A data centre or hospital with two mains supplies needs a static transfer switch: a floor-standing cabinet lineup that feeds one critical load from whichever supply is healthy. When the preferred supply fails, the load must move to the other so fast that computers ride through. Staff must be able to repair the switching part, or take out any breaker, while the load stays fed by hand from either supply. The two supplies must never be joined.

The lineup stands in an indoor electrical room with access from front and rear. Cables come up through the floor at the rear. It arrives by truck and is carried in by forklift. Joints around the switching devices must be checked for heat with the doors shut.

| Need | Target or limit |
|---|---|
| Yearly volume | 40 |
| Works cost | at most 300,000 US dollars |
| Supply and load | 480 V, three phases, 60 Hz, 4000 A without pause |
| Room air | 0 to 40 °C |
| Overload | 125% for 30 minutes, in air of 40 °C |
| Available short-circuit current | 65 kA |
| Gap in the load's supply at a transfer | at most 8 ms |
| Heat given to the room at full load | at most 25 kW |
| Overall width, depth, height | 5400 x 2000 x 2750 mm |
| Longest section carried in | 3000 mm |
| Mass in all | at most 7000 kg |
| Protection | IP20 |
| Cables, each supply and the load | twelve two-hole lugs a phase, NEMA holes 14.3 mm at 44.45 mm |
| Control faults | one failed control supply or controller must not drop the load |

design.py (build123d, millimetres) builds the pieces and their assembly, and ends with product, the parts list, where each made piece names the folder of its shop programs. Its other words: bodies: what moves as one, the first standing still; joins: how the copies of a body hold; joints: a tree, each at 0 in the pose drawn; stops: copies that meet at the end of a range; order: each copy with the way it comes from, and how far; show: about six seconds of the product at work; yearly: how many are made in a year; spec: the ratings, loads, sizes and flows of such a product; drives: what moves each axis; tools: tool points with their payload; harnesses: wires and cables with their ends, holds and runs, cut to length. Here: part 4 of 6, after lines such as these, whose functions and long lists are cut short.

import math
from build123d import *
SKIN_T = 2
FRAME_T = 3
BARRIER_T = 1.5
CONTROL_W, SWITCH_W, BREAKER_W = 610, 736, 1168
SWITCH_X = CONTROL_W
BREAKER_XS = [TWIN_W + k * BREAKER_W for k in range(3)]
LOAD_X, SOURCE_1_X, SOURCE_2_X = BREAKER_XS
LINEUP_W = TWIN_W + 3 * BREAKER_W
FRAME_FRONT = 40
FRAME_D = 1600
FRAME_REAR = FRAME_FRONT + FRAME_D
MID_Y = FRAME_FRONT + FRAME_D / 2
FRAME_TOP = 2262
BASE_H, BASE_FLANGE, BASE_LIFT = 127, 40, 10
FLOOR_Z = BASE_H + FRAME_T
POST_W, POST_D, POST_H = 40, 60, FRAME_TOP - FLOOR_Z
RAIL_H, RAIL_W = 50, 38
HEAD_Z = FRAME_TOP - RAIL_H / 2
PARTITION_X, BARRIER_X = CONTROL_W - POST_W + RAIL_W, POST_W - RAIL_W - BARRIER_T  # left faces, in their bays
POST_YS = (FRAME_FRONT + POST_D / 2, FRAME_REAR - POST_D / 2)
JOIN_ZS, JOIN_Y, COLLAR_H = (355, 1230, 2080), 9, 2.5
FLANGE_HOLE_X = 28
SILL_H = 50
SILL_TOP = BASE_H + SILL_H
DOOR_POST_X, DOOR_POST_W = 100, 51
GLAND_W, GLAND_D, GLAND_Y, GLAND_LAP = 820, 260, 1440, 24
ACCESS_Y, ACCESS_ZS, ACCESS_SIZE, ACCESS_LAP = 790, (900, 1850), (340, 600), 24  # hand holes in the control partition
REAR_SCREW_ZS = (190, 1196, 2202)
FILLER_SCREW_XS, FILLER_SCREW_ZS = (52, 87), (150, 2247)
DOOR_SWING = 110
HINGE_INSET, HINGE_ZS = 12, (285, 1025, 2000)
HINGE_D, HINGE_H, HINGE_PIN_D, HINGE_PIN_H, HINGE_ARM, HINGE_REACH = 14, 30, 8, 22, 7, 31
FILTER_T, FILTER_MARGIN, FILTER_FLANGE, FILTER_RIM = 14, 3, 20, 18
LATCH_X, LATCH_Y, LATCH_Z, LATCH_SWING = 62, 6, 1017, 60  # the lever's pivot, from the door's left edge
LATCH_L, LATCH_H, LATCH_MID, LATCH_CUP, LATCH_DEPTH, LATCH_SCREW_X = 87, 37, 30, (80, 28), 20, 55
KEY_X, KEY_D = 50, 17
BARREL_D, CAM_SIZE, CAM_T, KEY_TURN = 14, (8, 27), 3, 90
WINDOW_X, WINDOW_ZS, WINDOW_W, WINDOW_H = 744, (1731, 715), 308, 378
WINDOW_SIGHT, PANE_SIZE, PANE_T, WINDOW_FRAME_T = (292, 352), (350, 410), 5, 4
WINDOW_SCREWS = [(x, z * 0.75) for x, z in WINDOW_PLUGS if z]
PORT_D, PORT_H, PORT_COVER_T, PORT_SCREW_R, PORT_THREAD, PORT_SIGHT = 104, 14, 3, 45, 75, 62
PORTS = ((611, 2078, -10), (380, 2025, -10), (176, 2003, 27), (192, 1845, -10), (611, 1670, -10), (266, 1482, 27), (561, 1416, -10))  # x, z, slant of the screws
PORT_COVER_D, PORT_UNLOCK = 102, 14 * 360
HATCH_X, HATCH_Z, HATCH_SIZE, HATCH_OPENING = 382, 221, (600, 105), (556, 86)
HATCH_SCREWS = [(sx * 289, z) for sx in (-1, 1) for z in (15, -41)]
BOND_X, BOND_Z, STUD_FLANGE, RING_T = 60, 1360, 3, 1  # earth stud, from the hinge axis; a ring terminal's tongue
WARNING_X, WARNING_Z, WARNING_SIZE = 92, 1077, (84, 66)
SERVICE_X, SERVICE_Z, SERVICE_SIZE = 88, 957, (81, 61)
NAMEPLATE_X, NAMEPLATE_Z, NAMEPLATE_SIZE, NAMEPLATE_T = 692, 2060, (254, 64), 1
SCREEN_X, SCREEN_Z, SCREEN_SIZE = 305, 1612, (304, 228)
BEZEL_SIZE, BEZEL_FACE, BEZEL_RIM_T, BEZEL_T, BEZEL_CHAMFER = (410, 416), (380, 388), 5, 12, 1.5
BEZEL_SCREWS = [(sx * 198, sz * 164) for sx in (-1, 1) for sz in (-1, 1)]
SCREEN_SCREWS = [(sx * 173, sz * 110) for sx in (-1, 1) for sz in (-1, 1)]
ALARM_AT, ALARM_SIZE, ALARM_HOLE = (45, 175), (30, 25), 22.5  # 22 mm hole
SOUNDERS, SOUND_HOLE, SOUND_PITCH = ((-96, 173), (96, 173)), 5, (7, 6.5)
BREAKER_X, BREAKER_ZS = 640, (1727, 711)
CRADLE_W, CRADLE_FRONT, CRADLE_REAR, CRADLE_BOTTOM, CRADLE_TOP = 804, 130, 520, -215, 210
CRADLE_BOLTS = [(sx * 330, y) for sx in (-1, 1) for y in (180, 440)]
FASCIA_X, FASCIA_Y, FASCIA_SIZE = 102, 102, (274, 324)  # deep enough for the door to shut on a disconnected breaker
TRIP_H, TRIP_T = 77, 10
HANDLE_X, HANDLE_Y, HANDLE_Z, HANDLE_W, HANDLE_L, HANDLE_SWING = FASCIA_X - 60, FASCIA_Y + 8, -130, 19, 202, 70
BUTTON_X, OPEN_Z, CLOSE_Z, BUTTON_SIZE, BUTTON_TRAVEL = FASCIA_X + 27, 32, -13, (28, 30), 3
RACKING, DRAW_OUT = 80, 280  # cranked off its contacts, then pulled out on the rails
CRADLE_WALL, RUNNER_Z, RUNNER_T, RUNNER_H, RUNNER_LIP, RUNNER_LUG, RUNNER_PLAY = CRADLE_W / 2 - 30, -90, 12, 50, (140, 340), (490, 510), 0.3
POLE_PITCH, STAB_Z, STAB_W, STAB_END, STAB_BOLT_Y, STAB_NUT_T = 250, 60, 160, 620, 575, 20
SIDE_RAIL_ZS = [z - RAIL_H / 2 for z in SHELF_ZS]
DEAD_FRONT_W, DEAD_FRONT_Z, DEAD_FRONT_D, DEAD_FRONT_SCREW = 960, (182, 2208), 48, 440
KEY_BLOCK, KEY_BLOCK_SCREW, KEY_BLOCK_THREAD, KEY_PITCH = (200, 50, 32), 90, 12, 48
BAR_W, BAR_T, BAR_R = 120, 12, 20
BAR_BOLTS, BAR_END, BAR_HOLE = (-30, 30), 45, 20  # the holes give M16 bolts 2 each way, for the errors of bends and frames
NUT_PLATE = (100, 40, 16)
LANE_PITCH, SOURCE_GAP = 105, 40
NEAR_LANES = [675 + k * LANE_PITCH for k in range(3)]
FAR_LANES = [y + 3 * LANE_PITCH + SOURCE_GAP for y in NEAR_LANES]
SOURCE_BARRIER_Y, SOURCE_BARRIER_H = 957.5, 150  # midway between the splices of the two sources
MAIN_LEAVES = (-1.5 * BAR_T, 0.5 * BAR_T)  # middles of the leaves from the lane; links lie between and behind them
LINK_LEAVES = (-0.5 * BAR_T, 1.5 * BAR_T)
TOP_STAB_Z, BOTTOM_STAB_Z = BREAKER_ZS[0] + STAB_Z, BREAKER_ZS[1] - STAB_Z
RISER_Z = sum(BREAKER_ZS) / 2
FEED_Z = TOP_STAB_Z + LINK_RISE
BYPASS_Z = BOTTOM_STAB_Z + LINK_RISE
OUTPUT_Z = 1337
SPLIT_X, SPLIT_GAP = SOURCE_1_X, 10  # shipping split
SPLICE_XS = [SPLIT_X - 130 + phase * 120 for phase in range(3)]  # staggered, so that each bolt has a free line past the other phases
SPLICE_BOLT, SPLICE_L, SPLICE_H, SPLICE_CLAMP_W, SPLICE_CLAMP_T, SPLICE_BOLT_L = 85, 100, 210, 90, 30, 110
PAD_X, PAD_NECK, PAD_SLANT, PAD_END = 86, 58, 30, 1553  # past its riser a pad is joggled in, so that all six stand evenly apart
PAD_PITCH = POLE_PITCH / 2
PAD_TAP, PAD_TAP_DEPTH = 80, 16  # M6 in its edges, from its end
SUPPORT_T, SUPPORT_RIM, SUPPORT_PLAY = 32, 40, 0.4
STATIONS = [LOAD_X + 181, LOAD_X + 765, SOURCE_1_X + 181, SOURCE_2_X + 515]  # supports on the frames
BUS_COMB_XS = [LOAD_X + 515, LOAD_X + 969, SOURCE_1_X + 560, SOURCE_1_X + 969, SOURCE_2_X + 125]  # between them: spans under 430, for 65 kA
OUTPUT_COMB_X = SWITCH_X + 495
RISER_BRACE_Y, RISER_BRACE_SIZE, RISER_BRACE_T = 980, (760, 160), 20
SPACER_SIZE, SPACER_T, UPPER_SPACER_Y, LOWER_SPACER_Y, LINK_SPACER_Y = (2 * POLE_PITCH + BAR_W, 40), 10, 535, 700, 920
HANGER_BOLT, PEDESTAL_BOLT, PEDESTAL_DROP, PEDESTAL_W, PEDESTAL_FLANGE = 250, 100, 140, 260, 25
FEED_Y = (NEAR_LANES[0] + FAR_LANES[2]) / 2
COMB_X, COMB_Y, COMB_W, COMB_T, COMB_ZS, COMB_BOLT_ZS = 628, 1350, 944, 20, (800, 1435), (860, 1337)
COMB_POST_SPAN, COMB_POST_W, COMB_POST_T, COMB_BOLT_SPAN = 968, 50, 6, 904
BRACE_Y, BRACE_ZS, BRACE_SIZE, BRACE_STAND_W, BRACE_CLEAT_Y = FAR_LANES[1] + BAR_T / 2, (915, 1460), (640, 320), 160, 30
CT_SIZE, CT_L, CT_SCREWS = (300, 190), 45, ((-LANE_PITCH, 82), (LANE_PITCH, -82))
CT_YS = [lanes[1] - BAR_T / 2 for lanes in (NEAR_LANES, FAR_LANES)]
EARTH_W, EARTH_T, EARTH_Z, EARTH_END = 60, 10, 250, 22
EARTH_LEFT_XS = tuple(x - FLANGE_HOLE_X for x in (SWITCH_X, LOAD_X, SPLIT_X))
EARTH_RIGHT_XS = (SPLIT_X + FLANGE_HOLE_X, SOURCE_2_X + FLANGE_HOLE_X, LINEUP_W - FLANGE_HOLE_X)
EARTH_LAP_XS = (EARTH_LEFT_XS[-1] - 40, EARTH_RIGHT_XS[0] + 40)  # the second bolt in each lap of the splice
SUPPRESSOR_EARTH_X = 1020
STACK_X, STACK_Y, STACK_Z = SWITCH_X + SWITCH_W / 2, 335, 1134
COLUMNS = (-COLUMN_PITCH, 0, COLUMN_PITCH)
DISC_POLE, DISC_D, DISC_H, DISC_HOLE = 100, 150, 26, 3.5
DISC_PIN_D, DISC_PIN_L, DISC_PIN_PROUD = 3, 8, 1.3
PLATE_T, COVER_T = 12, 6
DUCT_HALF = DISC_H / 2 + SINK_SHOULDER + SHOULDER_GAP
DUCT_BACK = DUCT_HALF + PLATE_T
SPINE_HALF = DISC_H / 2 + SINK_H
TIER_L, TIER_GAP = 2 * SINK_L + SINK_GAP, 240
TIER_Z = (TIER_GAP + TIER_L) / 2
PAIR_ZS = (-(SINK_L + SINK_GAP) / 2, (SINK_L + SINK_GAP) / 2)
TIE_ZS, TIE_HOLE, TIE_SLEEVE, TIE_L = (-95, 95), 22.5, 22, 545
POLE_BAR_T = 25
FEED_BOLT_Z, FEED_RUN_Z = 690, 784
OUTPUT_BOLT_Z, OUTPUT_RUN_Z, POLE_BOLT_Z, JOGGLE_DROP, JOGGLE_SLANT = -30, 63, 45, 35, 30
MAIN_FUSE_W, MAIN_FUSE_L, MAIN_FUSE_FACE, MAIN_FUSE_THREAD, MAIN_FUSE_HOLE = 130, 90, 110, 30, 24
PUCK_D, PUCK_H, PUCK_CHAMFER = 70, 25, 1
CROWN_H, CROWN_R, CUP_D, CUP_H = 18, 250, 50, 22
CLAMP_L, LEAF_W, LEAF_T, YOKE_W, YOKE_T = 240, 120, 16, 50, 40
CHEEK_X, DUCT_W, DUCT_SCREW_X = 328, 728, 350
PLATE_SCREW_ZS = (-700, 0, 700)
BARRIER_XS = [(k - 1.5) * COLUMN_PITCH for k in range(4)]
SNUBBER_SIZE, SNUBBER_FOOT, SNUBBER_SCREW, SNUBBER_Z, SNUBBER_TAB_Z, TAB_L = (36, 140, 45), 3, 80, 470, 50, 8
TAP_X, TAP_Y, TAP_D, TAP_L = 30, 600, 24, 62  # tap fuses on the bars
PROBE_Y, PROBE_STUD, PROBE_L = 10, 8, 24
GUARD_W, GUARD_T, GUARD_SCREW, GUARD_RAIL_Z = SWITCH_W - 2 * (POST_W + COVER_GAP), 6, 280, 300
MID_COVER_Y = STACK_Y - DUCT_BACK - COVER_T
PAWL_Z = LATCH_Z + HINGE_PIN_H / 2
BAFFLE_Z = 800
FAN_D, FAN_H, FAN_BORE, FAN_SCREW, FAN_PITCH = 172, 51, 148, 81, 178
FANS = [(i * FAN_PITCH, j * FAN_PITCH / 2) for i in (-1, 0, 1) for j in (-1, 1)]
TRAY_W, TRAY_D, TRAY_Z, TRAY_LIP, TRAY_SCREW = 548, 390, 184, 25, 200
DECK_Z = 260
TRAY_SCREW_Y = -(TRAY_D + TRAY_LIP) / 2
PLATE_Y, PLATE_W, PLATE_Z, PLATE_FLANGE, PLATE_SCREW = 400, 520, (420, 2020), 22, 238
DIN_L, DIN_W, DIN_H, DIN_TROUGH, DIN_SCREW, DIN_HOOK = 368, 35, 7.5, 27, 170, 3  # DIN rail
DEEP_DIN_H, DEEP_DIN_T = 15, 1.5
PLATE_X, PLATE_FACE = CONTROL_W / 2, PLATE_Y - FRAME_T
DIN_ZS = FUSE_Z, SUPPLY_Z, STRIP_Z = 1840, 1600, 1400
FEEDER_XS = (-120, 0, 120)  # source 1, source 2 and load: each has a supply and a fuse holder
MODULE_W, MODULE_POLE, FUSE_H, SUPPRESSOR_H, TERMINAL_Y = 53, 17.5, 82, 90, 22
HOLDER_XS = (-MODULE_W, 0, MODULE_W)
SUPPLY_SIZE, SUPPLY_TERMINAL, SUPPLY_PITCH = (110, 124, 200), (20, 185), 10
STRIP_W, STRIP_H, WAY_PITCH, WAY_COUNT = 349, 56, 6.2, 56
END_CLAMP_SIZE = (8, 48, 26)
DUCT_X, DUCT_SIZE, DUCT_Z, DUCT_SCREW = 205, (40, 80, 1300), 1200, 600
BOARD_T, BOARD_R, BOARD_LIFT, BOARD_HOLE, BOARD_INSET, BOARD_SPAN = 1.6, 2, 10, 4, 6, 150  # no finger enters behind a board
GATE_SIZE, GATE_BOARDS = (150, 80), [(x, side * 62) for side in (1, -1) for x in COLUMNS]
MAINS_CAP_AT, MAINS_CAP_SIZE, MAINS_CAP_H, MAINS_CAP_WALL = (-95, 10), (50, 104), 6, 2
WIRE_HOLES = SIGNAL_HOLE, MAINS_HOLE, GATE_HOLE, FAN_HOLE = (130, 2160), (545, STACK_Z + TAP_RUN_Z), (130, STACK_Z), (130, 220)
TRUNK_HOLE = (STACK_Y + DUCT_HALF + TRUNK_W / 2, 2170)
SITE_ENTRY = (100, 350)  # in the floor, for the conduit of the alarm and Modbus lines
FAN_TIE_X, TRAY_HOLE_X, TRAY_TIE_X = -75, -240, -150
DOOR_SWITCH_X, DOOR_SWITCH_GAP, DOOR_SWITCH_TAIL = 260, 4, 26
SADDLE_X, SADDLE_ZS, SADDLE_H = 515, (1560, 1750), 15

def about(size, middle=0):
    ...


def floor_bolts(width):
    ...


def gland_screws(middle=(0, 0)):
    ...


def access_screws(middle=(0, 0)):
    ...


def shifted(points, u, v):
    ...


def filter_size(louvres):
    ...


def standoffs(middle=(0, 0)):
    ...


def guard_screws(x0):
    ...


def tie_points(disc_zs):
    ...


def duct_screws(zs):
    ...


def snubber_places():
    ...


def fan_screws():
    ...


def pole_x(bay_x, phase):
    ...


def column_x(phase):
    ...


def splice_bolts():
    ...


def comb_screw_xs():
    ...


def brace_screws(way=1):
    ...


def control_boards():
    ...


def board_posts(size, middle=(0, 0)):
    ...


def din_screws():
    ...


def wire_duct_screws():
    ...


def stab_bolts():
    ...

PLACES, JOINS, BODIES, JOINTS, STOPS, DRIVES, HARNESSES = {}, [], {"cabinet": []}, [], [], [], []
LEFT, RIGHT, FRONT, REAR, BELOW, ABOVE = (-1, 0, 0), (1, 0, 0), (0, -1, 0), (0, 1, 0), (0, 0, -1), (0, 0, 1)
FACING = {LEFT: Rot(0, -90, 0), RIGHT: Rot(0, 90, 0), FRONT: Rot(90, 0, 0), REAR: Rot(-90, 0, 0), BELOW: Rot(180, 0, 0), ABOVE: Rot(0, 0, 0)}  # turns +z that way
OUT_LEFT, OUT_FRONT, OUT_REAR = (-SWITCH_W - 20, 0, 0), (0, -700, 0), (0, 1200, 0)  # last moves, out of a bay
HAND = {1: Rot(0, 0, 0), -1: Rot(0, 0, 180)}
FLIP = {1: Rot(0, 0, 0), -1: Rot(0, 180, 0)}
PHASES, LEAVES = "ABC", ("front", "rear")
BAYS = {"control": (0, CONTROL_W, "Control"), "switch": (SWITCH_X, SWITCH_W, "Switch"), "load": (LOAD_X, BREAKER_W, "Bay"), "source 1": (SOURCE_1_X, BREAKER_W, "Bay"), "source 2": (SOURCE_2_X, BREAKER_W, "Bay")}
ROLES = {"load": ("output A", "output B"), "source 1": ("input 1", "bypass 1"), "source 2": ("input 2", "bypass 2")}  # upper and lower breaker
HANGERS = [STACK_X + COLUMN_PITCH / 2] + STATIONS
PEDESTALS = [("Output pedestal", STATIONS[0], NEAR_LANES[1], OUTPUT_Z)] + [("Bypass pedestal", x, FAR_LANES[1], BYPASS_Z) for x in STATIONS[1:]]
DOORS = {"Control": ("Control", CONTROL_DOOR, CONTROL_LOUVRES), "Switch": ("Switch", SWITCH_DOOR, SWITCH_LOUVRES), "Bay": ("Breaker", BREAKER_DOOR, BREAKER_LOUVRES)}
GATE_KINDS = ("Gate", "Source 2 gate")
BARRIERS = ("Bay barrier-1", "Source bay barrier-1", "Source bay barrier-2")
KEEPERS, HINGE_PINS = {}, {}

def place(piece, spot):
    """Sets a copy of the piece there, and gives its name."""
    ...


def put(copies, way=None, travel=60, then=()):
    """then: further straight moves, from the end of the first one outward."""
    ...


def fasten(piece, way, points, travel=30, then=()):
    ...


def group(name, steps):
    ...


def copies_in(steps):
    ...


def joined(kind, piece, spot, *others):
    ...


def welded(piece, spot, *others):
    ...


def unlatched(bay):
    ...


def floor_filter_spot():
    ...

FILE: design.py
def lay_frame(bay):
    """One weldment, MIG stitch welded, dressed flush where covers lie, coated, and screwed down on its base."""
    x0, width, kind = BAYS[bay]
    middle, within = x0 + width / 2, lambda x: x0 < x < x0 + width
    floor = place(f"{kind} floor", Pos(x0, 0, BASE_H))
    posts = {way: [welded("Post", Pos(x, y, FLOOR_Z) * HAND[way], floor) for y in POST_YS] for x, way in ((x0, 1), (x0 + width, -1))}
    fronts, rears = zip(*posts.values())
    rails = {z: [welded("Side rail", Pos(middle - way * (width / 2 - POST_W), MID_Y, z) * HAND[-way], *posts[way]) for way in (1, -1)] for z in [HEAD_Z] + SIDE_RAIL_ZS * (bay != "switch")}
    heads = [welded(f"{kind} cross rail", Pos(middle, y, HEAD_Z) * HAND[way], *ends) for y, way, ends in ((FRAME_FRONT, 1, fronts), (FRAME_REAR, -1, rears))]
    nuts = [put(welded("Weld nut", Pos(x, FRAME_REAR - POST_D + FRAME_T, EARTH_Z) * FACING[REAR], post), inward)
            for x, post, inward in zip(about(width - 2 * FLANGE_HOLE_X, middle), rears, (RIGHT, LEFT)) if x in EARTH_LEFT_XS + EARTH_RIGHT_XS]
    steps = [put(floor), put(fronts + rears, ABOVE), *nuts, put([r[0] for r in rails.values()], LEFT), put([r[1] for r in rails.values()], RIGHT), put(heads, ABOVE)]
    KEEPERS[bay] = fronts[0]
    if hangers := [welded("Hanger rail", Pos(x + SUPPORT_T / 2, MID_Y, HEAD_Z), *heads) for x in HANGERS if within(x)]:
        steps.append(put(hangers, ABOVE))
    if stands := [welded(piece, Pos(x + SUPPORT_T / 2, y, FLOOR_Z), floor) for piece, x, y, _ in PEDESTALS if within(x)]:
        steps.append(put(stands, ABOVE, SILL_H, [OUT_REAR]))
    if bay == "control":
        steps += [put([welded("Control cross rail", Pos(middle, PLATE_Y, z), *rails[z]) for z in SIDE_RAIL_ZS], FRONT, PLATE_Y + RAIL_W),
                  put(welded("Control partition", Pos(PARTITION_X, 0, 0), floor, *[r[1] for r in rails.values()]), RIGHT)]
    elif bay == "switch":
        guides = [welded("Fan guide", Pos(x0 + HATCH_X, STACK_Y, 0) * HAND[way], floor) for way in (1, -1)]
        deck = welded("Fan deck", Pos(STACK_X, STACK_Y, DECK_Z), floor, *guides)
        cheeks = [welded("Stack cheek", Pos(STACK_X + way * CHEEK_X, STACK_Y, STACK_Z) * HAND[way], floor, deck, rail) for way, rail in zip((-1, 1), rails[HEAD_Z])]
        steps += [put(welded("Floor filter pocket", floor_filter_spot(), floor), FRONT, 550), put(guides, ABOVE, SILL_H, [OUT_FRONT]), put(deck, ABOVE, SILL_H, [(0, POST_D, 0), OUT_LEFT]), put(cheeks[0], LEFT), put(cheeks[1], RIGHT),
                  put(welded("Switch cross rail", Pos(middle, FRAME_FRONT, GUARD_RAIL_Z), *fronts), FRONT), put(welded("Wire trunk", Pos(middle, *TRUNK_HOLE), *cheeks), LEFT, width)]
        for way, outward in ((-1, LEFT), (1, RIGHT)):
            foot = Pos(STACK_X + way * CHEEK_X, BRACE_Y, 0)
            stand = welded("Brace stand", foot * HAND[way], floor)
            steps += [put(stand, outward), put([welded("Comb cleat", foot * Pos(0, y, z) * HAND[-way] * FACING[FRONT], stand) for y, z in zip((BRACE_CLEAT_Y, -BRACE_CLEAT_Y), BRACE_ZS)], REAR, FRAME_D / 2)]
    else:
        KEEPERS[bay] = welded("Door post", Pos(x0 + DOOR_POST_X, FRAME_FRONT, SILL_TOP), floor, heads[0])
        steps += [put([welded("Cradle shelf", Pos(x0, 0, z + RAIL_H / 2), *rails[z]) for z in SIDE_RAIL_ZS], FRONT, CRADLE_REAR), put(KEEPERS[bay], FRONT, 80),
                  put(welded("Bay barrier" if bay == "load" else "Source bay barrier", Pos(x0 + BARRIER_X, 0, 0), floor, *[r[0] for r in rails.values()]), LEFT)]
    if uprights := [welded("Comb post", Pos(x0 + COMB_X - way * COMB_POST_SPAN / 2, COMB_Y - COMB_POST_T, FLOOR_Z + POST_H / 2) * FLIP[way], floor) for way in FLIP if bay in ROLES]:
        steps.append(put(uprights, ABOVE))
    HINGE_PINS[bay] = [welded("Hinge pin half", Pos(x0 + DOORS[kind][1][1] - HINGE_INSET, HINGE_INSET, z), fronts[1]) for z in HINGE_ZS]
    steps += [put(HINGE_PINS[bay], FRONT), put(welded(f"{kind} roof", Pos(x0, 0, FRAME_TOP), *heads, *rails[HEAD_Z], *uprights), ABOVE)]
    return [group(f"{bay} frame", steps), put(f"@{bay} frame", *((ABOVE,) if bay == "switch" else (LEFT if bay == "control" else RIGHT, width + 20))),
            *[fasten("Base screw", ABOVE, [(x0 + x, y, FLOOR_Z) for x, y in floor_bolts(width) if (y - MID_Y) * out[1] > 0], 70, [(POST_W, 0, 0), out]) for out in (OUT_FRONT, OUT_REAR)]]


def lay_frame_screws(xs):
    return [fasten("Base screw", LEFT, [(x - FRAME_T, y + JOIN_Y, z) for x in xs for z in JOIN_ZS], 70, [out]) for y, out in zip(POST_YS, (OUT_FRONT, OUT_REAR))]


def leaves(kind, xs, z, phases=range(3)):
    """The front leaves, then the rear leaves, of a set of links."""
    return [[place(f"{kind} {PHASES[p]} {leaf}", Pos(x, 0, z)) for p, x in zip(phases, xs)] for leaf in LEAVES]


def lay_laps(spots, grip, plate_moves=(), bolt_moves=()):
    """Bolted laps, as a step for the nut plates and one for the bolts. Each spot is the middle of the face under the heads."""
    plates = [place("Nut plate", Pos(x, y - grip, z)) for x, y, z in spots]
    bolts = [(x + d, y, z) for x, y, z in spots for d in BAR_BOLTS]
    return [put(plates, FRONT, 20, plate_moves), fasten("Bus bolt", REAR, bolts, 75, bolt_moves)]


def lay_boards(boards, x0, y, z0):
    posts, names = [], []
    for piece, size, at in boards:
        mine = [place("Board support", Pos(x0 + x, y, z0 + z) * FACING[FRONT]) for x, z in board_posts(size, at)]
        names.append(joined("snap", piece, Pos(x0 + at[0], y - BOARD_LIFT, z0 + at[1]) * FACING[FRONT], *mine))
        posts += mine
    return [put(posts, FRONT, 20), put(names, FRONT, 20)]


def feed_face(side):
    """The face of the upper (1) or lower (-1) feeds that looks toward the stack."""
    return STACK_Z + side * (FEED_RUN_Z - 1.5 * BAR_T)


def lay_pair(phase, side):
    """The front half of a pair is stacked on its upright tie bolts on the bench. It goes in, and comes out for service, as one, on a lift table."""
    def at(y, z=0):
        return Pos(column_x(phase), STACK_Y + y, STACK_Z + z)

    def stacked(*copies):
        return put(copies, REAR, TIE_L)

    name, middle, bar = f"pair {PHASES[phase]}{1 if side > 0 else 2}", side * TIER_Z, SPINE_HALF + POLE_BAR_T
    zs, crown = [middle + z for z in PAIR_ZS], bar + CROWN_H
    bolts = [place("Tie bolt", at(-crown - LEAF_T - CUP_H, z) * FACING[FRONT]) for _, z in tie_points(zs)]
    pole_bar = place("Source pole bar", at(-SPINE_HALF) * FLIP[side])
    crowns = [joined("glue", "Clamp crown", at(-bar, z) * FACING[FRONT], pole_bar) for z in zs]
    sinks = [place("Front heat sink", at(-DISC_H / 2, z) * HAND[-1]) for z in zs]
    pins = [joined("press", "Disc pin", at(DISC_PIN_PROUD - DISC_H / 2, z) * FACING[FRONT], sink) for z, sink in zip(zs, sinks)]
    discs = [place("Thyristor", at(0, z) * FACING[way]) for z, way in zip(zs, (FRONT, REAR))]
    steps = [put(bolts), stacked(*[place("Clamp leaf", at(-crown, z)) for z in zs]), group(f"{name} bar", [put(pole_bar), put(crowns, FRONT)]), stacked(f"@{name} bar"),
             stacked(joined("glue", "Column cover", at(-DUCT_BACK, middle), pole_bar)), stacked(*sinks), stacked(*pins),
             stacked(discs[0]), stacked(joined("glue", "Disc locator", at(0, middle), *discs)), stacked(discs[1])]
    return [group(name, steps), put(f"@{name}", FRONT, TIE_L + 80)]


def lay_feeds(name, inner, outer, side):
    """The two leaves of each feed are nested on the bench, where the inner one gets its nut plate."""
    steps, y, z = [], STACK_Y - SPINE_HALF + 2 * BAR_T, STACK_Z + side * FEED_BOLT_Z
    for p, phase in enumerate(PHASES):
        plate = place("Captive nut plate", Pos(column_x(p), y, z) * HAND[-1])
        steps += [group(f"{name} {phase}", [put(outer[p]), put(inner[p], RIGHT, 200), put(plate, REAR), fasten("Keeper screw", REAR, [(column_x(p), y + NUT_PLATE[2], z)])]),
                  put(f"@{name} {phase}", (0, -side, 0), FRAME_D)]
    return steps


def lay_stack():
    def at(x, y, z):
        return STACK_X + x, STACK_Y + y, STACK_Z + z

    xs, bar = [column_x(p) for p in range(3)], SPINE_HALF + POLE_BAR_T
    lower, upper, output = (leaves(kind, xs, STACK_Z) for kind in ("Lower feed", "Upper feed", "Output link"))
    sinks = [place("Rear heat sink", Pos(*at(x, DISC_H / 2, side * TIER_Z)) * FLIP[side]) for x in COLUMNS for side in (1, -1)]
    pole_bars = [place("Output pole bar", Pos(*at(x, SPINE_HALF, 0))) for x in COLUMNS]
    seats = [(x, side * TIER_Z, pole_bar) for x, pole_bar in zip(COLUMNS, pole_bars) for side in (1, -1)]
    pucks = [[joined("glue", "Clamp insulator", Pos(*at(x, bar, z + dz)) * FACING[REAR], pole_bar) for dz in PAIR_ZS] for x, z, pole_bar in seats]
    yokes = [joined("glue", "Clamp yoke", Pos(*at(x, bar + PUCK_H, z)), *pair) for (x, z, _), pair in zip(seats, pucks)]  # epoxy keeps them on the spigots when the bolts are out
    return [
        *lay_feeds("lower feed", *lower, -1),
        *[put(place("Feed brace", Pos(STACK_X, BRACE_Y, z) * HAND[way]), ABOVE, FEED_Z + BAR_W - z, [OUT_REAR]) for z, way in zip(BRACE_ZS, HAND)],
        fasten("Plate screw", ABOVE, [(x, y, z + PLATE_T) for z, way in zip(BRACE_ZS, HAND) for x, y in shifted(brace_screws(way), STACK_X, BRACE_Y)]),
        put([place("Phase barrier", Pos(*at(x, 0, 0))) for x in BARRIER_XS], REAR, 400, [(0, 0, 120), OUT_LEFT]),
        put(place("Duct sill", Pos(*at(0, DUCT_HALF, 0))), REAR, 20, [OUT_LEFT]),
        put(place("Stack plate", Pos(*at(0, DUCT_HALF, 0))), REAR, 20, [(0, 0, 120), OUT_LEFT]),
        fasten("Laminate bolt", REAR, [at(x, DUCT_BACK, z) for x, z in duct_screws(PLATE_SCREW_ZS)], 40),
        put(sinks, FRONT, 500), put(pole_bars, REAR),
        fasten("Laminate bolt", FRONT, [at(x, DUCT_HALF, POLE_BOLT_Z) for x in COLUMNS], 40, [OUT_FRONT]),
        fasten("Sink screw", REAR, [at(x, bar + RING_T, side * TIER_Z) for side in (1, -1) for x in COLUMNS], 50, [OUT_LEFT]),
        put(sum(pucks, []), REAR), put(yokes, REAR),
        put([place("Thyristor fuse", Pos(*at(x, bar, OUTPUT_BOLT_Z))) for x in COLUMNS], BELOW, 20, [OUT_LEFT]),
        *lay_feeds("upper feed", *upper[::-1], 1),
        put([joined("glue", "Leaf spacer", Pos(STACK_X, y, STACK_Z + side * FEED_RUN_Z), *feeds[0]) for y, side, feeds in ((UPPER_SPACER_Y, 1, upper), (LOWER_SPACER_Y, -1, lower))], LEFT, SWITCH_W),
        put(place("Stack frame", Pos(*at(0, -DUCT_BACK, 0))), FRONT, 30, [OUT_LEFT]),
        *[fasten("Laminate bolt", FRONT, [at(way * DUCT_SCREW_X, -DUCT_BACK, z) for z in PLATE_SCREW_ZS], 40, [(-way * POST_W, 0, 0), OUT_FRONT]) for way in HAND],
        fasten("Fuse bolt", FRONT, [at(x, SPINE_HALF, OUTPUT_BOLT_Z) for x in COLUMNS], 60, [OUT_FRONT]),
        *[fasten("Sink probe", (0, 0, -side), [at(x, DISC_H / 2 + PROBE_Y, side * TIER_GAP / 2) for x in COLUMNS], 80, [OUT_FRONT]) for side in (1, -1)],
        *[step for phase in range(3) for side in (1, -1) for step in lay_pair(phase, side)],
        fasten("Bus bolt", FRONT, [at(x + dx, -bar, z) for x in COLUMNS for dx in BAR_BOLTS for z in about(2 * FEED_BOLT_Z)], 75, [OUT_FRONT]),
        put(place("Middle duct cover", Pos(STACK_X, MID_COVER_Y, STACK_Z)), FRONT, 200),
        fasten("Guard standoff", FRONT, [(x, MID_COVER_Y, z) for x, z in standoffs((STACK_X, STACK_Z))]),
        *lay_boards([(GATE_KINDS[z < 0] + " board", GATE_SIZE, (x, z)) for x, z in GATE_BOARDS], STACK_X, MID_COVER_Y, STACK_Z),
        put(output[0], REAR), put(output[1], REAR),
        fasten("Fuse bolt", REAR, [at(x, bar + MAIN_FUSE_L + 2 * BAR_T, OUTPUT_BOLT_Z) for x in COLUMNS], 60, [OUT_LEFT]),
        put([place("Snubber", Pos(*at(x, DUCT_BACK, z))) for x, z in snubber_places()], REAR),
        fasten("Insulating screw", REAR, [at(x, DUCT_BACK + SNUBBER_FOOT, z + SNUBBER_SCREW) for x, z in snubber_places()]),
        *[fasten("Tap fuse", (0, 0, -side), [(x + TAP_X, TAP_Y, feed_face(side) - side * RING_T) for x in xs], 20, [(0, 30, 0), OUT_LEFT]) for side in (1, -1)],
    ]


def lay_fans():
    x0, cases = SWITCH_X + HATCH_X, []
    tray = place("Fan tray", Pos(x0, STACK_Y, TRAY_Z))
    for k, (x, y) in enumerate(FANS, 1):
        hub = (x0 + x, STACK_Y + y, TRAY_Z + SKIN_T)
        fan = [place("Fan case", Pos(*hub)), place("Fan rotor", Pos(*hub))]
        cases.append(put(fan, ABOVE, 100))
        BODIES[f"fan {k}"] = fan[1:]
        JOINTS.append({"name": f"fan {k}", "type": "hinge", "on": "cabinet", "moves": f"fan {k}", "at": hub, "axis": ABOVE})
        DRIVES.append({"joint": f"fan {k}", "by": fan, "rated": 0.18, "peak": 0.3, "speed": 7000 * 6, "brake": False})
    grommet = joined("snap", "Grommet", Pos(x0 + TRAY_HOLE_X, STACK_Y - TRAY_D / 2, FAN_HOLE[1]) * FACING[REAR], tray)
    guard = place("Fan guard", Pos(x0, STACK_Y, TRAY_Z + SKIN_T + FAN_H))
    return [group("fan drawer", [put(tray), *cases, put(grommet, FRONT), put(guard, ABOVE), fasten("Fan screw", BELOW, [(x0 + x, STACK_Y + y, TRAY_Z) for x, y in fan_screws()], 70)]),
            put("@fan drawer", FRONT, 550), put(joined("rests", "Floor filter", floor_filter_spot(), "Switch floor-1"), FRONT, 550),
            fasten("Panel screw", BELOW, [(x, STACK_Y + TRAY_SCREW_Y, DECK_Z - SKIN_T) for x in about(2 * TRAY_SCREW, x0)])]


def lay_breakers():
    steps, bolts = [], []
    for bay, roles in ROLES.items():
        x, opened = BAYS[bay][0] + BREAKER_X, unlatched(bay) | {f"{bay} door": DOOR_SWING}
        for role, z in zip(roles, BREAKER_ZS):
            cradle, rails, breaker = (place(piece, Pos(x, 0, z)) for piece in ("Breaker cradle", "Breaker rails", "Breaker"))
            trip = place("Trip unit", Pos(x + FASCIA_X, FASCIA_Y, z + FASCIA_SIZE[1] / 2 - TRIP_H))
            pivot = (x + HANDLE_X, HANDLE_Y, z + HANDLE_Z)
            handle = place("Charging handle", Pos(*pivot))
            BODIES[f"{role} rails"], BODIES[role], BODIES[f"{role} handle"] = [rails], [breaker, trip], [handle]
            JOINTS.append({"name": f"{role} draw-out", "type": "slide", "on": "cabinet", "moves": f"{role} rails", "at": (x, CRADLE_FRONT, z + RUNNER_Z), "axis": FRONT, "range": [0, DRAW_OUT],
                           "after": opened | {f"{role} racking": RACKING}, "holds_by": [cradle, rails]})
            JOINTS.append({"name": f"{role} racking", "type": "slide", "on": f"{role} rails", "moves": role, "at": (x, CRADLE_FRONT, z + RUNNER_Z), "axis": FRONT, "range": [0, RACKING],
                           "lifts_off": True, "holds_by": [rails, breaker]})
            JOINTS.append({"name": f"{role} charge", "type": "hinge", "on": role, "moves": f"{role} handle", "at": pivot, "axis": RIGHT, "range": [0, HANDLE_SWING], "after": opened, "holds_by": [breaker, handle]})
            STOPS.extend({"joint": f"{role} draw-out", "at": end, "between": [rails, cradle]} for end in (0, DRAW_OUT))
            STOPS.extend({"joint": f"{role} racking", "at": end, "between": [breaker, rails]} for end in (0, RACKING))
            buttons = []
            for word, dz in (("open", OPEN_Z), ("close", CLOSE_Z)):
                spot = (x + BUTTON_X, FASCIA_Y, z + dz)
                buttons.append(place(f"{word.title()} button", Pos(*spot)))
                BODIES[f"{role} {word} button"] = buttons[-1:]
                JOINTS.append({"name": f"{role} {word}", "type": "slide", "on": role, "moves": f"{role} {word} button", "at": spot, "axis": REAR, "range": [0, BUTTON_TRAVEL]})
            steps.append(put([cradle, rails, breaker, trip, handle, *buttons], FRONT, STAB_END))
            bolts += [(x + dx, y, z + CRADLE_BOTTOM - FRAME_T) for dx, y in CRADLE_BOLTS]
    return steps + [fasten("Frame bolt", BELOW, bolts, 80, [OUT_FRONT])]


def lay_supports():
    web = SUPPORT_T / 2 + FRAME_T
    return [*[put([place("Hanging support", Pos(x, FEED_Y, FEED_Z)) for x in xs], LEFT, aside, [(0, 0, -60), OUT_REAR]) for xs, aside in ((HANGERS[:1], 10), (STATIONS, 60))],
            put([place("Standing support", Pos(*spot)) for _, *spot in PEDESTALS], LEFT),
            fasten("Frame bolt", RIGHT, [(x + web, y, HEAD_Z) for x in HANGERS for y in about(2 * HANGER_BOLT, FEED_Y)], 65, [(0, 0, -RAIL_H), OUT_REAR]),
            fasten("Frame bolt", RIGHT, [(x + web, y + dy, z - PEDESTAL_DROP) for _, x, y, z in PEDESTALS for dy in about(2 * PEDESTAL_BOLT)], 65, [OUT_REAR]),
            put([place("Current transformer", Pos(STATIONS[0] - SUPPORT_T / 2, y, FEED_Z)) for y in CT_YS], LEFT),
            fasten("Sensor screw", RIGHT, [(STATIONS[0] + SUPPORT_T / 2, *p) for y in CT_YS for p in shifted(CT_SCREWS, y, FEED_Z)], 50)]


def lay_terminal_riser(bay, phase):
    """A riser and its two cable pads, bolted hand tight on the bench."""
    x = pole_x(BAYS[bay][0], phase)
    kind, shape, lane, pad = ("Load riser", phase, FAR_LANES[phase], f"Load pad {PHASES[phase]}") if bay == "load" else ("Inner riser", 2, NEAR_LANES[2], "Source pad")
    front, rear = leaves(kind, [x], RISER_Z, [shape])
    flags = [place(pad, Pos(x, lane + dy, OUTPUT_Z) * FLIP[side]) for dy, side in zip(MAIN_LEAVES, (-1, 1))]
    name = f"{bay} riser {PHASES[phase]}"
    return [group(name, [put(flags[1]), put(front, LEFT, 200), put(rear, LEFT, 200), put(flags[0], LEFT, 200), *lay_laps([(x, lane + 2 * BAR_T, OUTPUT_Z)], 4 * BAR_T)]), put(f"@{name}", REAR, FRAME_D)]


def pad_taps(bay_x):
    """The tapped holes in the top edges of the pads, one a phase, that lie nearest the middle."""
    return [(pole_x(bay_x, phase) + side * PAD_PITCH / 2, PAD_END - PAD_TAP + (side - 1) * BAR_T, OUTPUT_Z + BAR_W / 2) for phase, side in enumerate((1, 1, -1))]


def lay_links():
    """All bus bolts stay hand tight, so that leaves spread and holes line up, until the main bars are in."""
    def poles(bay_x):
        return [pole_x(bay_x, p) for p in range(3)]

    def spacer(bay_x, z, links, way):
        return put(joined("glue", "Leaf spacer", Pos(bay_x + BREAKER_X, LINK_SPACER_Y, z), *links[0]), way, 1100)

    sets = [leaves("Inner riser", poles(LOAD_X), RISER_Z), leaves("Near link", poles(SOURCE_1_X), TOP_STAB_Z), leaves("Far link", poles(SOURCE_2_X), TOP_STAB_Z)]
    steps = [put([copy for one in sets for copy in one[leaf]], REAR, FRAME_D) for leaf in (0, 1)] + [spacer(SOURCE_2_X, TOP_STAB_Z, sets[2], RIGHT)]
    braces = [joined("glue", "Riser brace", Pos(LOAD_X + BREAKER_X, RISER_BRACE_Y, z), *[f"Load riser {phase} front-1" for phase in PHASES]) for z in (TOP_STAB_Z, BOTTOM_STAB_Z)]
    steps += [put(braces[0], REAR, FRAME_D), put(braces[1], BELOW, 350, [(0, -FRAME_D, 0)])]
    steps += [step for bay in ROLES for phase in range(3) for step in lay_terminal_riser(bay, phase)]
    first, second = (leaves("Far link", poles(x), BOTTOM_STAB_Z) for x in (SOURCE_1_X, SOURCE_2_X))
    steps += [put(first[0] + second[0], REAR, FRAME_D), spacer(SOURCE_1_X, BOTTOM_STAB_Z, first, REAR), spacer(SOURCE_2_X, BOTTOM_STAB_Z, second, RIGHT), put(first[1] + second[1], REAR, FRAME_D)]
    steps += [fasten("Stab bolt", way, [(bay + BREAKER_X + x, y, z + way[2] * (STAB_Z + 1.5 * BAR_T)) for bay in BREAKER_XS for z in BREAKER_ZS for x, y in stab_bolts()], 260, [OUT_FRONT]) for way in (ABOVE, BELOW)]
    return steps


def lay_terminals():
    """Each set of pads has its comb, and its surge suppressor right above it."""
    z = SIDE_RAIL_ZS[0]
    rails = [place("Suppressor rail", Pos(x + COMB_X, COMB_Y, z) * HAND[-1]) for x in BREAKER_XS]
    posts = [bay + x for bay in BREAKER_XS for x in comb_screw_xs()]
    load, *sources = ([(x, y, top + RING_T) for x, y, top in pad_taps(bay)] for bay in BREAKER_XS)
    return [put([place("Pad comb", Pos(x, COMB_Y, 0)) for x in BREAKER_XS], REAR, 350),
            fasten("Laminate bolt", REAR, [(x, COMB_Y + COMB_T, bolt_z) for x in posts for bolt_z in COMB_BOLT_ZS], 40),
            put(rails, REAR, 350), fasten("Panel screw", REAR, [(x, COMB_Y + DEEP_DIN_T, z) for x in posts]),
            fasten("Pad screw", ABOVE, sum(sources, []), 30, [OUT_REAR]), fasten("Tap fuse", ABOVE, load, 30, [OUT_REAR]),
            fasten("Lug screw", REAR, [(x + SUPPRESSOR_EARTH_X, FRAME_REAR - POST_D + RING_T, EARTH_Z) for x in BREAKER_XS]),
            put([joined("snap", "Surge suppressor", Pos(x + BREAKER_X, COMB_Y + DEEP_DIN_H, z) * HAND[-1], rail) for x, rail in zip(BREAKER_XS, rails)], REAR)]


def lay_lane(phase, far):
    """The main bars of one lane slide in from the ends, through the supports and between the leaves of the links."""
    lane, name, column = (FAR_LANES if far else NEAR_LANES)[phase], PHASES[phase], column_x(phase)
    load, source_1, source_2 = (pole_x(x, phase) for x in BREAKER_XS)

    def bars(*runs):
        return [place(f"{kind} {name}", Pos(0, lane + dy, z)) for kind, z in runs for dy in MAIN_LEAVES]

    def laps(spots, *moves):
        return lay_laps([(x, lane + 2 * BAR_T, z) for x, z in spots], 4 * BAR_T, moves, moves)

    over, beside = ((0, 0, 100), OUT_REAR), ((0, 0, 140), (-BAR_W, 0, 0), OUT_REAR)
    if far:
        left, right = bars(("Feed bar", FEED_Z)), bars(("Source 2 bar", FEED_Z), ("Load bar", BYPASS_Z), ("Bypass bar", BYPASS_Z))
        taps = laps([(column, FEED_Z), (source_2, FEED_Z)], *over) + laps([(x, BYPASS_Z) for x in (load, source_1, source_2)], *beside)
    else:
        left, right = bars(("Feed bar", FEED_Z), ("Output bar", OUTPUT_Z)), bars(("Source 1 bar", FEED_Z))
        taps = laps([(column, FEED_Z), (source_1, FEED_Z)], *over) + laps([(load, OUTPUT_Z)], *beside)
        taps += lay_laps([(column, lane + 2 * BAR_T, OUTPUT_Z)], 4 * BAR_T, [(beside if column > OUTPUT_COMB_X else over)[0], OUT_LEFT], [(0, 0, 85), (0, -60, 0), OUT_LEFT])
    return [put(left, LEFT, SPLICE_XS[-1]), put(right, RIGHT, LINEUP_W - LOAD_X), *taps]


def lay_splices():
    """Made with all bars and pad combs in place, as on site. A socket reaches the bolts of the near lanes from the front, over the breakers, and those of the far lanes from the rear."""
    steps = [put(joined("glue", f"{word} source barrier", Pos(0, SOURCE_BARRIER_Y, FEED_Z), f"Hanging support-{k}"), LEFT, SOURCE_2_X) for word, k in (("Right", 4), ("Left", 3))]
    rear_gap, front_gap = (SPLIT_X + (POST_W + x) / 2 for x in (COMB_X - COMB_POST_SPAN / 2, DOOR_POST_X))
    for lanes, levels, way in ((NEAR_LANES, (FEED_Z,), FRONT), (FAR_LANES, (FEED_Z, BYPASS_Z), REAR)):
        for x, lane in zip(SPLICE_XS, lanes):
            clamp = way[1] * (2 * BAR_T + SPLICE_CLAMP_T / 2)
            for piece, ys, boot in (("Splice plate", LINK_LEAVES, None), ("Splice nut plate", [-clamp], "Splice nut boot"), ("Splice clamp", [clamp], "Splice clamp boot")):
                parts, moves = [place(piece, Pos(x, lane + y, z)) for z in levels for y in ys], (RIGHT, rear_gap - x, [(0, 0, -SPLICE_H), OUT_REAR])
                if not boot:
                    steps.append(put(parts, *moves))
                    continue
                side = 1 if ys[0] > 0 else -1
                for z, plate in zip(levels, parts):  # the boot is bonded on at the bench
                    name = plate.replace("-", " ").lower()
                    steps += [group(name, [put(plate), put(joined("glue", boot, Pos(x, lane + ys[0], z) * HAND[side], plate), (0, side, 0))]), put(f"@{name}", *moves)]
            out = [(rear_gap - x, 0, 0), OUT_REAR] if way == REAR else [(front_gap - x, 0, 0)] * (x != SPLICE_XS[0]) + [(0, -MID_Y, 0)]
            heads = [(x, lane + way[1] * (2 * BAR_T + SPLICE_CLAMP_T), z + dz) for z in levels for _, dz in splice_bolts()]
            bolts = fasten("Splice bolt", way, heads, SPLICE_BOLT_L + 10, out)
            caps = [joined("press", "Bolt head cap", Pos(*p) * FACING[way], bolt) for p, bolt in zip(heads, bolts["put"])]
            steps += [bolts, put(caps, way, SPLICE_BOLT_L + 10, out)]
    return steps


def lay_combs():
    """They are held in line while the first bar is pushed through them."""
    load, split, *sources = BUS_COMB_XS
    under_roof = [("Feed comb", FEED_Y, "Feed bar C-1")] * 2 + [("Feed comb", FEED_Y, "Source 2 bar A-1")] + [("Bus comb", FAR_LANES[1], "Source 2 bar B-1")] * 2
    feed = [joined("glue", piece, Pos(x, y, FEED_Z), bar) for x, (piece, y, bar) in zip(BUS_COMB_XS, under_roof)]
    bypass = [joined("glue", "Bus comb", Pos(x, FAR_LANES[1], BYPASS_Z), "Load bar B-1" if x == split else "Bypass bar B-1") for x in (split, *sources)]
    output = [joined("glue", "Output comb", Pos(x, y, OUTPUT_Z), "Output bar B-1") for x, y in zip((OUTPUT_COMB_X, load), about(LANE_PITCH, NEAR_LANES[1]))]
    return [put(feed + bypass + output, REAR, FRAME_D)]


def earth_bolts(xs, inward, spliced=False):
    y = FRAME_REAR - POST_D - EARTH_T * (1 + spliced)
    return fasten("Earth bolt", FRONT, [(x, y, EARTH_Z) for x in xs], 40, [(inward * POST_W, 0, EARTH_W), OUT_REAR])


def lay_earth():
    """Each frame is bolted to the bar. The steel is masked bare under the bar, the bonding screws and the screws of covers and guards."""
    y = FRAME_REAR - POST_D
    steps = [put(place("Left earth bar", Pos(0, y, EARTH_Z)), LEFT, SPLIT_X), put(place("Right earth bar", Pos(0, y, EARTH_Z)), RIGHT, LINEUP_W - SPLIT_X),
             put(place("Earth splice", Pos(0, y - EARTH_T, EARTH_Z)), RIGHT, 200),
             earth_bolts(EARTH_LEFT_XS[2:] + EARTH_LAP_XS[:1], -1, spliced=True), earth_bolts(EARTH_RIGHT_XS[:1] + EARTH_LAP_XS[1:], 1, spliced=True),
             fasten("Earth splice nut", REAR, [(x, y, EARTH_Z) for x in EARTH_LAP_XS], 80),
             earth_bolts((EARTH_LEFT_XS[1], EARTH_RIGHT_XS[2]), -1), earth_bolts(EARTH_RIGHT_XS[1:2], 1)]
    return steps + [put([place("Gland plate", Pos(x + BREAKER_X, GLAND_Y, FLOOR_Z)) for x in BREAKER_XS], ABOVE),
                    fasten("Panel screw", ABOVE, [(x, y, FLOOR_Z + FRAME_T) for bay in BREAKER_XS for x, y in gland_screws((bay + BREAKER_X, GLAND_Y))])]

def lay_controls():
    x0, face = PLATE_X, PLATE_FACE
    plate = place("Mounting plate", Pos(x0, PLATE_Y, 0) * HAND[-1])
    rails = [place("DIN rail", Pos(x0, face, z)) for z in DIN_ZS]
    rows = ([("Fuse holder", x) for x in HOLDER_XS], [("Power supply", x) for x in FEEDER_XS], [("Terminal strip", 0)])
    devices = [joined("snap", piece, Pos(x0 + x, face - DIN_H, z), rail) for row, rail, z in zip(rows, rails, DIN_ZS) for piece, x in row]
    spans = (len(HOLDER_XS) * MODULE_W, 2 * FEEDER_XS[-1] + SUPPLY_SIZE[0], STRIP_W)
    clamps = [put(joined("clamp", "End clamp", Pos(x, face - DIN_H, z), rail), way, (DIN_L - span) / 2 + 5, [OUT_FRONT])
              for span, rail, z in zip(spans, rails, DIN_ZS) for x, way in zip(about(span + END_CLAMP_SIZE[0], x0), (LEFT, RIGHT))]
    steps = [put(plate), put(rails, FRONT), fasten("Cover screw", FRONT, [(x0 + x, face - 1, z) for x, z in din_screws()]), *[put(device, FRONT) for device in devices], *clamps,
             put([place("Wire duct", Pos(x, face, DUCT_Z)) for x in about(2 * DUCT_X, x0)], FRONT),
             fasten("Cover screw", FRONT, [(x0 + x, face - 2, z) for x, z in wire_duct_screws()], 100), *lay_boards(control_boards(), x0, face, 0)]
    steps.append(put(joined("glue", "Mains cap", PLACES["Sense board"][0] * Pos(*MAINS_CAP_AT, BOARD_T), "Sense board-1"), FRONT))
    return [group("control plate", steps), put("@control plate", FRONT, PLATE_Y / 2, [(-4, 0, 0), OUT_FRONT]),
            fasten("Panel screw", FRONT, [(x, face, z) for x in about(2 * PLATE_SCREW, x0) for z in SIDE_RAIL_ZS])]


def lay_wireways():
    """The cabinet is wired once the door switches are in; then the ducts are closed."""
    walls = [("Control partition-1", PARTITION_X, (*WIRE_HOLES, TRUNK_HOLE))] + [(wall, x + BARRIER_X, [SIGNAL_HOLE]) for wall, x in zip(BARRIERS, BREAKER_XS)]
    return [put([joined("snap", "Grommet", Pos(x, *hole) * FACING[RIGHT], wall) for wall, x, wire_holes in walls for hole in wire_holes], LEFT, 8),
            put(joined("snap", "Grommet", Pos(LOAD_X + BARRIER_X + BARRIER_T, *TRUNK_HOLE) * FACING[LEFT], "Bay barrier-1"), RIGHT, 8),
            put(joined("snap", "Blanking plug", Pos(*SITE_ENTRY, FLOOR_Z) * FACING[BELOW], "Control floor-1"), ABOVE, SILL_H + 20, [OUT_FRONT]),
            fasten("Bond screw", FRONT, [(x0 + width - FLANGE_HOLE_X, FRAME_FRONT - RING_T, REAR_SCREW_ZS[1]) for x0, width, _ in BAYS.values()]),
            fasten("Bond screw", REAR, [(FLANGE_HOLE_X, FRAME_FRONT + POST_D + RING_T, REAR_SCREW_ZS[1])]),
            fasten("Door switch", FRONT, [(x0 + DOOR_SWITCH_X, FRAME_FRONT, HEAD_Z) for x0, _, _ in BAYS.values()]),
            put([joined("snap", "Wire duct lid", spot, f"Wire duct-{k}") for k, spot in enumerate(PLACES["Wire duct"], 1)], FRONT)]


def lay_guards():
    load, source_1, source_2 = (place("Dead front", Pos(x + BREAKER_X, CRADLE_FRONT, 0) * HAND[-1]) for x in BREAKER_XS)
    guard = place("Stack guard", Pos(SWITCH_X, FRAME_FRONT, 0))
    pocket = joined("glue", "Latch pocket", Pos(STACK_X - GUARD_W / 2, FRAME_FRONT, PAWL_Z), guard)
    return [put([place("Access cover", Pos(PARTITION_X, ACCESS_Y, z)) for z in ACCESS_ZS], LEFT),
            fasten("Sheet screw", LEFT, [(PARTITION_X - SKIN_T, *p) for z in ACCESS_ZS for p in access_screws((ACCESS_Y, z))]),
            group("key panel", [put(source_1), fasten("Key exchange", FRONT, [(SOURCE_1_X + BREAKER_X, CRADLE_FRONT - SKIN_T, RISER_Z)]),
                                fasten("Cover screw", REAR, [(x, CRADLE_FRONT, RISER_Z) for x in about(2 * KEY_BLOCK_SCREW, SOURCE_1_X + BREAKER_X)])]),
            put("@key panel", FRONT, 150), put([load, source_2], FRONT, 150),
            group("guard", [put(guard), put(pocket, REAR)]), put("@guard", FRONT), fasten("Guard screw", FRONT, [(x, FRAME_FRONT - GUARD_T, z) for x, z in guard_screws(STACK_X)]),
            put([place("Filler strip", Pos(x, FRAME_FRONT, 0)) for x in BREAKER_XS], FRONT),
            fasten("Panel screw", FRONT, [(x, CRADLE_FRONT - SKIN_T, z) for bay in BREAKER_XS for x in about(2 * DEAD_FRONT_SCREW, bay + BREAKER_X) for z in SIDE_RAIL_ZS]
                   + [(bay + x, FRAME_FRONT - SKIN_T, z) for bay in BREAKER_XS for x in FILLER_SCREW_XS for z in FILLER_SCREW_ZS])]


def lay_operator_panel():
    def at(points, y):
        return [(SCREEN_X + x, y, SCREEN_Z + z) for x, z in points]

    bezel = place("Screen bezel", Pos(SCREEN_X, 0, SCREEN_Z))
    spot, = at([ALARM_AT], -BEZEL_T)
    alarm = [place(piece, Pos(*spot) * FACING[FRONT]) for piece in ("Alarm switch", "Alarm button")]
    BODIES["alarm button"] = alarm[1:]
    JOINTS.append({"name": "alarm reset", "type": "slide", "on": "control door", "moves": "alarm button", "at": spot, "axis": REAR, "range": [0, BUTTON_TRAVEL]})
    return [put(bezel, FRONT), fasten("Small screw", FRONT, at(BEZEL_SCREWS, -BEZEL_RIM_T)),
            put(place("Touchscreen", Pos(SCREEN_X, 0, SCREEN_Z)), REAR), fasten("Screen screw", REAR, at(SCREEN_SCREWS, SKIN_T)),
            put(alarm, FRONT), fasten("Alarm nut", REAR, at([ALARM_AT], 0), 50),
            put([joined("glue", "Sounder", Pos(*p), bezel) for p in at(SOUNDERS, 0)], REAR)]


def lay_ports():
    bodies, nuts, covers, screws = [], [], [], []
    for k, (x, z, slant) in enumerate(PORTS, 1):
        seat = Pos(SWITCH_X + x, 0, z) * FACING[FRONT] * Rot(0, 0, slant)
        pivot_at, lock_at = (seat * Pos(r, 0, PORT_H + PORT_COVER_T) for r in about(2 * PORT_SCREW_R))
        bodies.append(place("Infrared window", seat))
        nuts.append(place("Port nut", seat * Pos(0, 0, -SKIN_T) * FACING[BELOW]))
        covers.append(place("Port cover", seat * Pos(0, 0, PORT_H)))
        pivot, lock = place("Cover screw", pivot_at), place("Cover screw", lock_at)
        screws += [pivot, lock]
        BODIES[f"port cover {k}"], BODIES[f"port screw {k}"] = covers[-1:], [lock]
        JOINTS.append({"name": f"port {k}", "type": "hinge", "on": "switch door", "moves": f"port cover {k}", "at": tuple(pivot_at.position), "axis": REAR, "after": {f"port screw {k}": PORT_UNLOCK}, "holds_by": [pivot, covers[-1]]})
        JOINTS.append({"name": f"port screw {k}", "type": "screw", "on": "switch door", "moves": f"port screw {k}", "at": tuple(lock_at.position), "axis": FRONT, "pitch": 0.8, "range": [0, PORT_UNLOCK], "comes_out": True})
    return [put(bodies, FRONT), put(nuts, REAR), put(covers, FRONT), put(screws, FRONT),
            put(place("Fan hatch", Pos(SWITCH_X + HATCH_X, 0, HATCH_Z)), FRONT),
            fasten("Cover screw", FRONT, [(x, -FRAME_T, z) for x, z in shifted(HATCH_SCREWS, SWITCH_X + HATCH_X, HATCH_Z)])]


def lay_windows(x0):
    x, back = x0 + WINDOW_X, SKIN_T + WINDOW_FRAME_T
    return [put([place("Window pane", Pos(x, back, z)) for z in WINDOW_ZS], REAR),
            fasten("Window screw", REAR, [(u, back + PANE_T, v) for z in WINDOW_ZS for u, v in shifted(WINDOW_SCREWS, x, z)])]


def lay_door(bay):
    """Fitted out on the bench and dropped on its pins."""
    x0, width, kind = BAYS[bay]
    word, (left, right), louvres = DOORS[kind]
    name, hinge_x, latch_x = f"{bay} door", x0 + right - HINGE_INSET, x0 + left + LATCH_X
    door = place(f"{word} door", Pos(x0, 0, 0))
    housing, lever = (place(piece, Pos(latch_x, 0, LATCH_Z)) for piece in ("Latch housing", "Latch lever"))
    lock = place("Latch lock", Pos(latch_x + KEY_X, 0, LATCH_Z))
    BODIES[name], BODIES[f"{bay} latch"], BODIES[f"{bay} lock"] = [], [lever], [lock]
    JOINTS.append({"name": name, "type": "hinge", "on": "cabinet", "moves": name, "at": (hinge_x, HINGE_INSET, HINGE_ZS[1]), "axis": ABOVE, "range": [0, DOOR_SWING], "lifts_off": True, "after": unlatched(bay)})
    JOINTS.append({"name": f"{bay} latch", "type": "hinge", "on": name, "moves": f"{bay} latch", "at": (latch_x, LATCH_Y, LATCH_Z), "axis": BELOW, "range": [0, LATCH_SWING], "after": {f"{bay} lock": KEY_TURN}, "holds_by": [housing, lever]})
    JOINTS.append({"name": f"{bay} lock", "type": "hinge", "on": f"{bay} latch", "moves": f"{bay} lock", "at": (latch_x + KEY_X, 0, LATCH_Z), "axis": REAR, "range": [0, KEY_TURN], "holds_by": [lever, lock]})
    sockets = [welded("Hinge socket half", Pos(hinge_x, HINGE_INSET, z), door) for z in HINGE_ZS]
    STOPS.extend([{"joint": name, "at": 0, "between": [door, KEEPERS[bay]]}, {"joint": name, "at": DOOR_SWING, "between": [sockets[1], HINGE_PINS[bay][1]]}])
    louvre_x, louvre_z = louvres[0]
    filter_at = Pos(x0 + louvre_x, SKIN_T, louvre_z - FILTER_MARGIN)
    pocket = welded(f"{word} filter pocket", filter_at, door)
    stud = welded("Earth stud", Pos(hinge_x - BOND_X, SKIN_T, BOND_Z) * FACING[REAR], door)
    frames = [("Window frame", Pos(x0 + WINDOW_X, SKIN_T, z)) for z in WINDOW_ZS]
    fittings = {"control": [("Cable saddle", Pos(SADDLE_X, SKIN_T, z)) for z in SADDLE_ZS], "switch": [("Air baffle", Pos(x0, 0, BAFFLE_Z))]}.get(bay, frames)
    steps = [put(door), put([*sockets, pocket, stud] + [welded(*fitting, door) for fitting in fittings], REAR),
             fasten("Earth nut", REAR, [(hinge_x - BOND_X, SKIN_T + STUD_FLANGE + RING_T, BOND_Z)]),
             put(joined("rests", f"{word} filter", filter_at, pocket), ABOVE, filter_size(louvres)[1] + 5, [(0, 60, 0)])]
    steps += lay_operator_panel() if bay == "control" else lay_ports() if bay == "switch" else lay_windows(x0)
    labels = [("Warning label", left + WARNING_X, WARNING_Z)] + {"control": [("Service label", left + SERVICE_X, SERVICE_Z)], "load": [("Nameplate", NAMEPLATE_X, NAMEPLATE_Z)]}.get(bay, [])
    steps.append(put([joined("glue", piece, Pos(x0 + x, 0, z), door) for piece, x, z in labels], FRONT))
    steps += [put([housing, lever, lock], FRONT, 80) | {"turn": {"at": (latch_x + LATCH_MID - LATCH_L / 2, -3, LATCH_Z), "axis": BELOW, "angle": 60}},
              put(place("Latch bracket", Pos(latch_x + LATCH_SCREW_X, 0, LATCH_Z)), REAR),
              fasten("Cover screw", REAR, [(latch_x + LATCH_SCREW_X, LATCH_DEPTH + SKIN_T, LATCH_Z)])]
    moving = {copy for body in BODIES.values() for copy in body}
    BODIES[name] = [copy for copy in copies_in(steps) if copy not in moving]
    return [group(name, steps), put(f"@{name}", ABOVE, HINGE_PIN_H + 2, [(HINGE_INSET, 0, 0), (0, -100, 0)])]
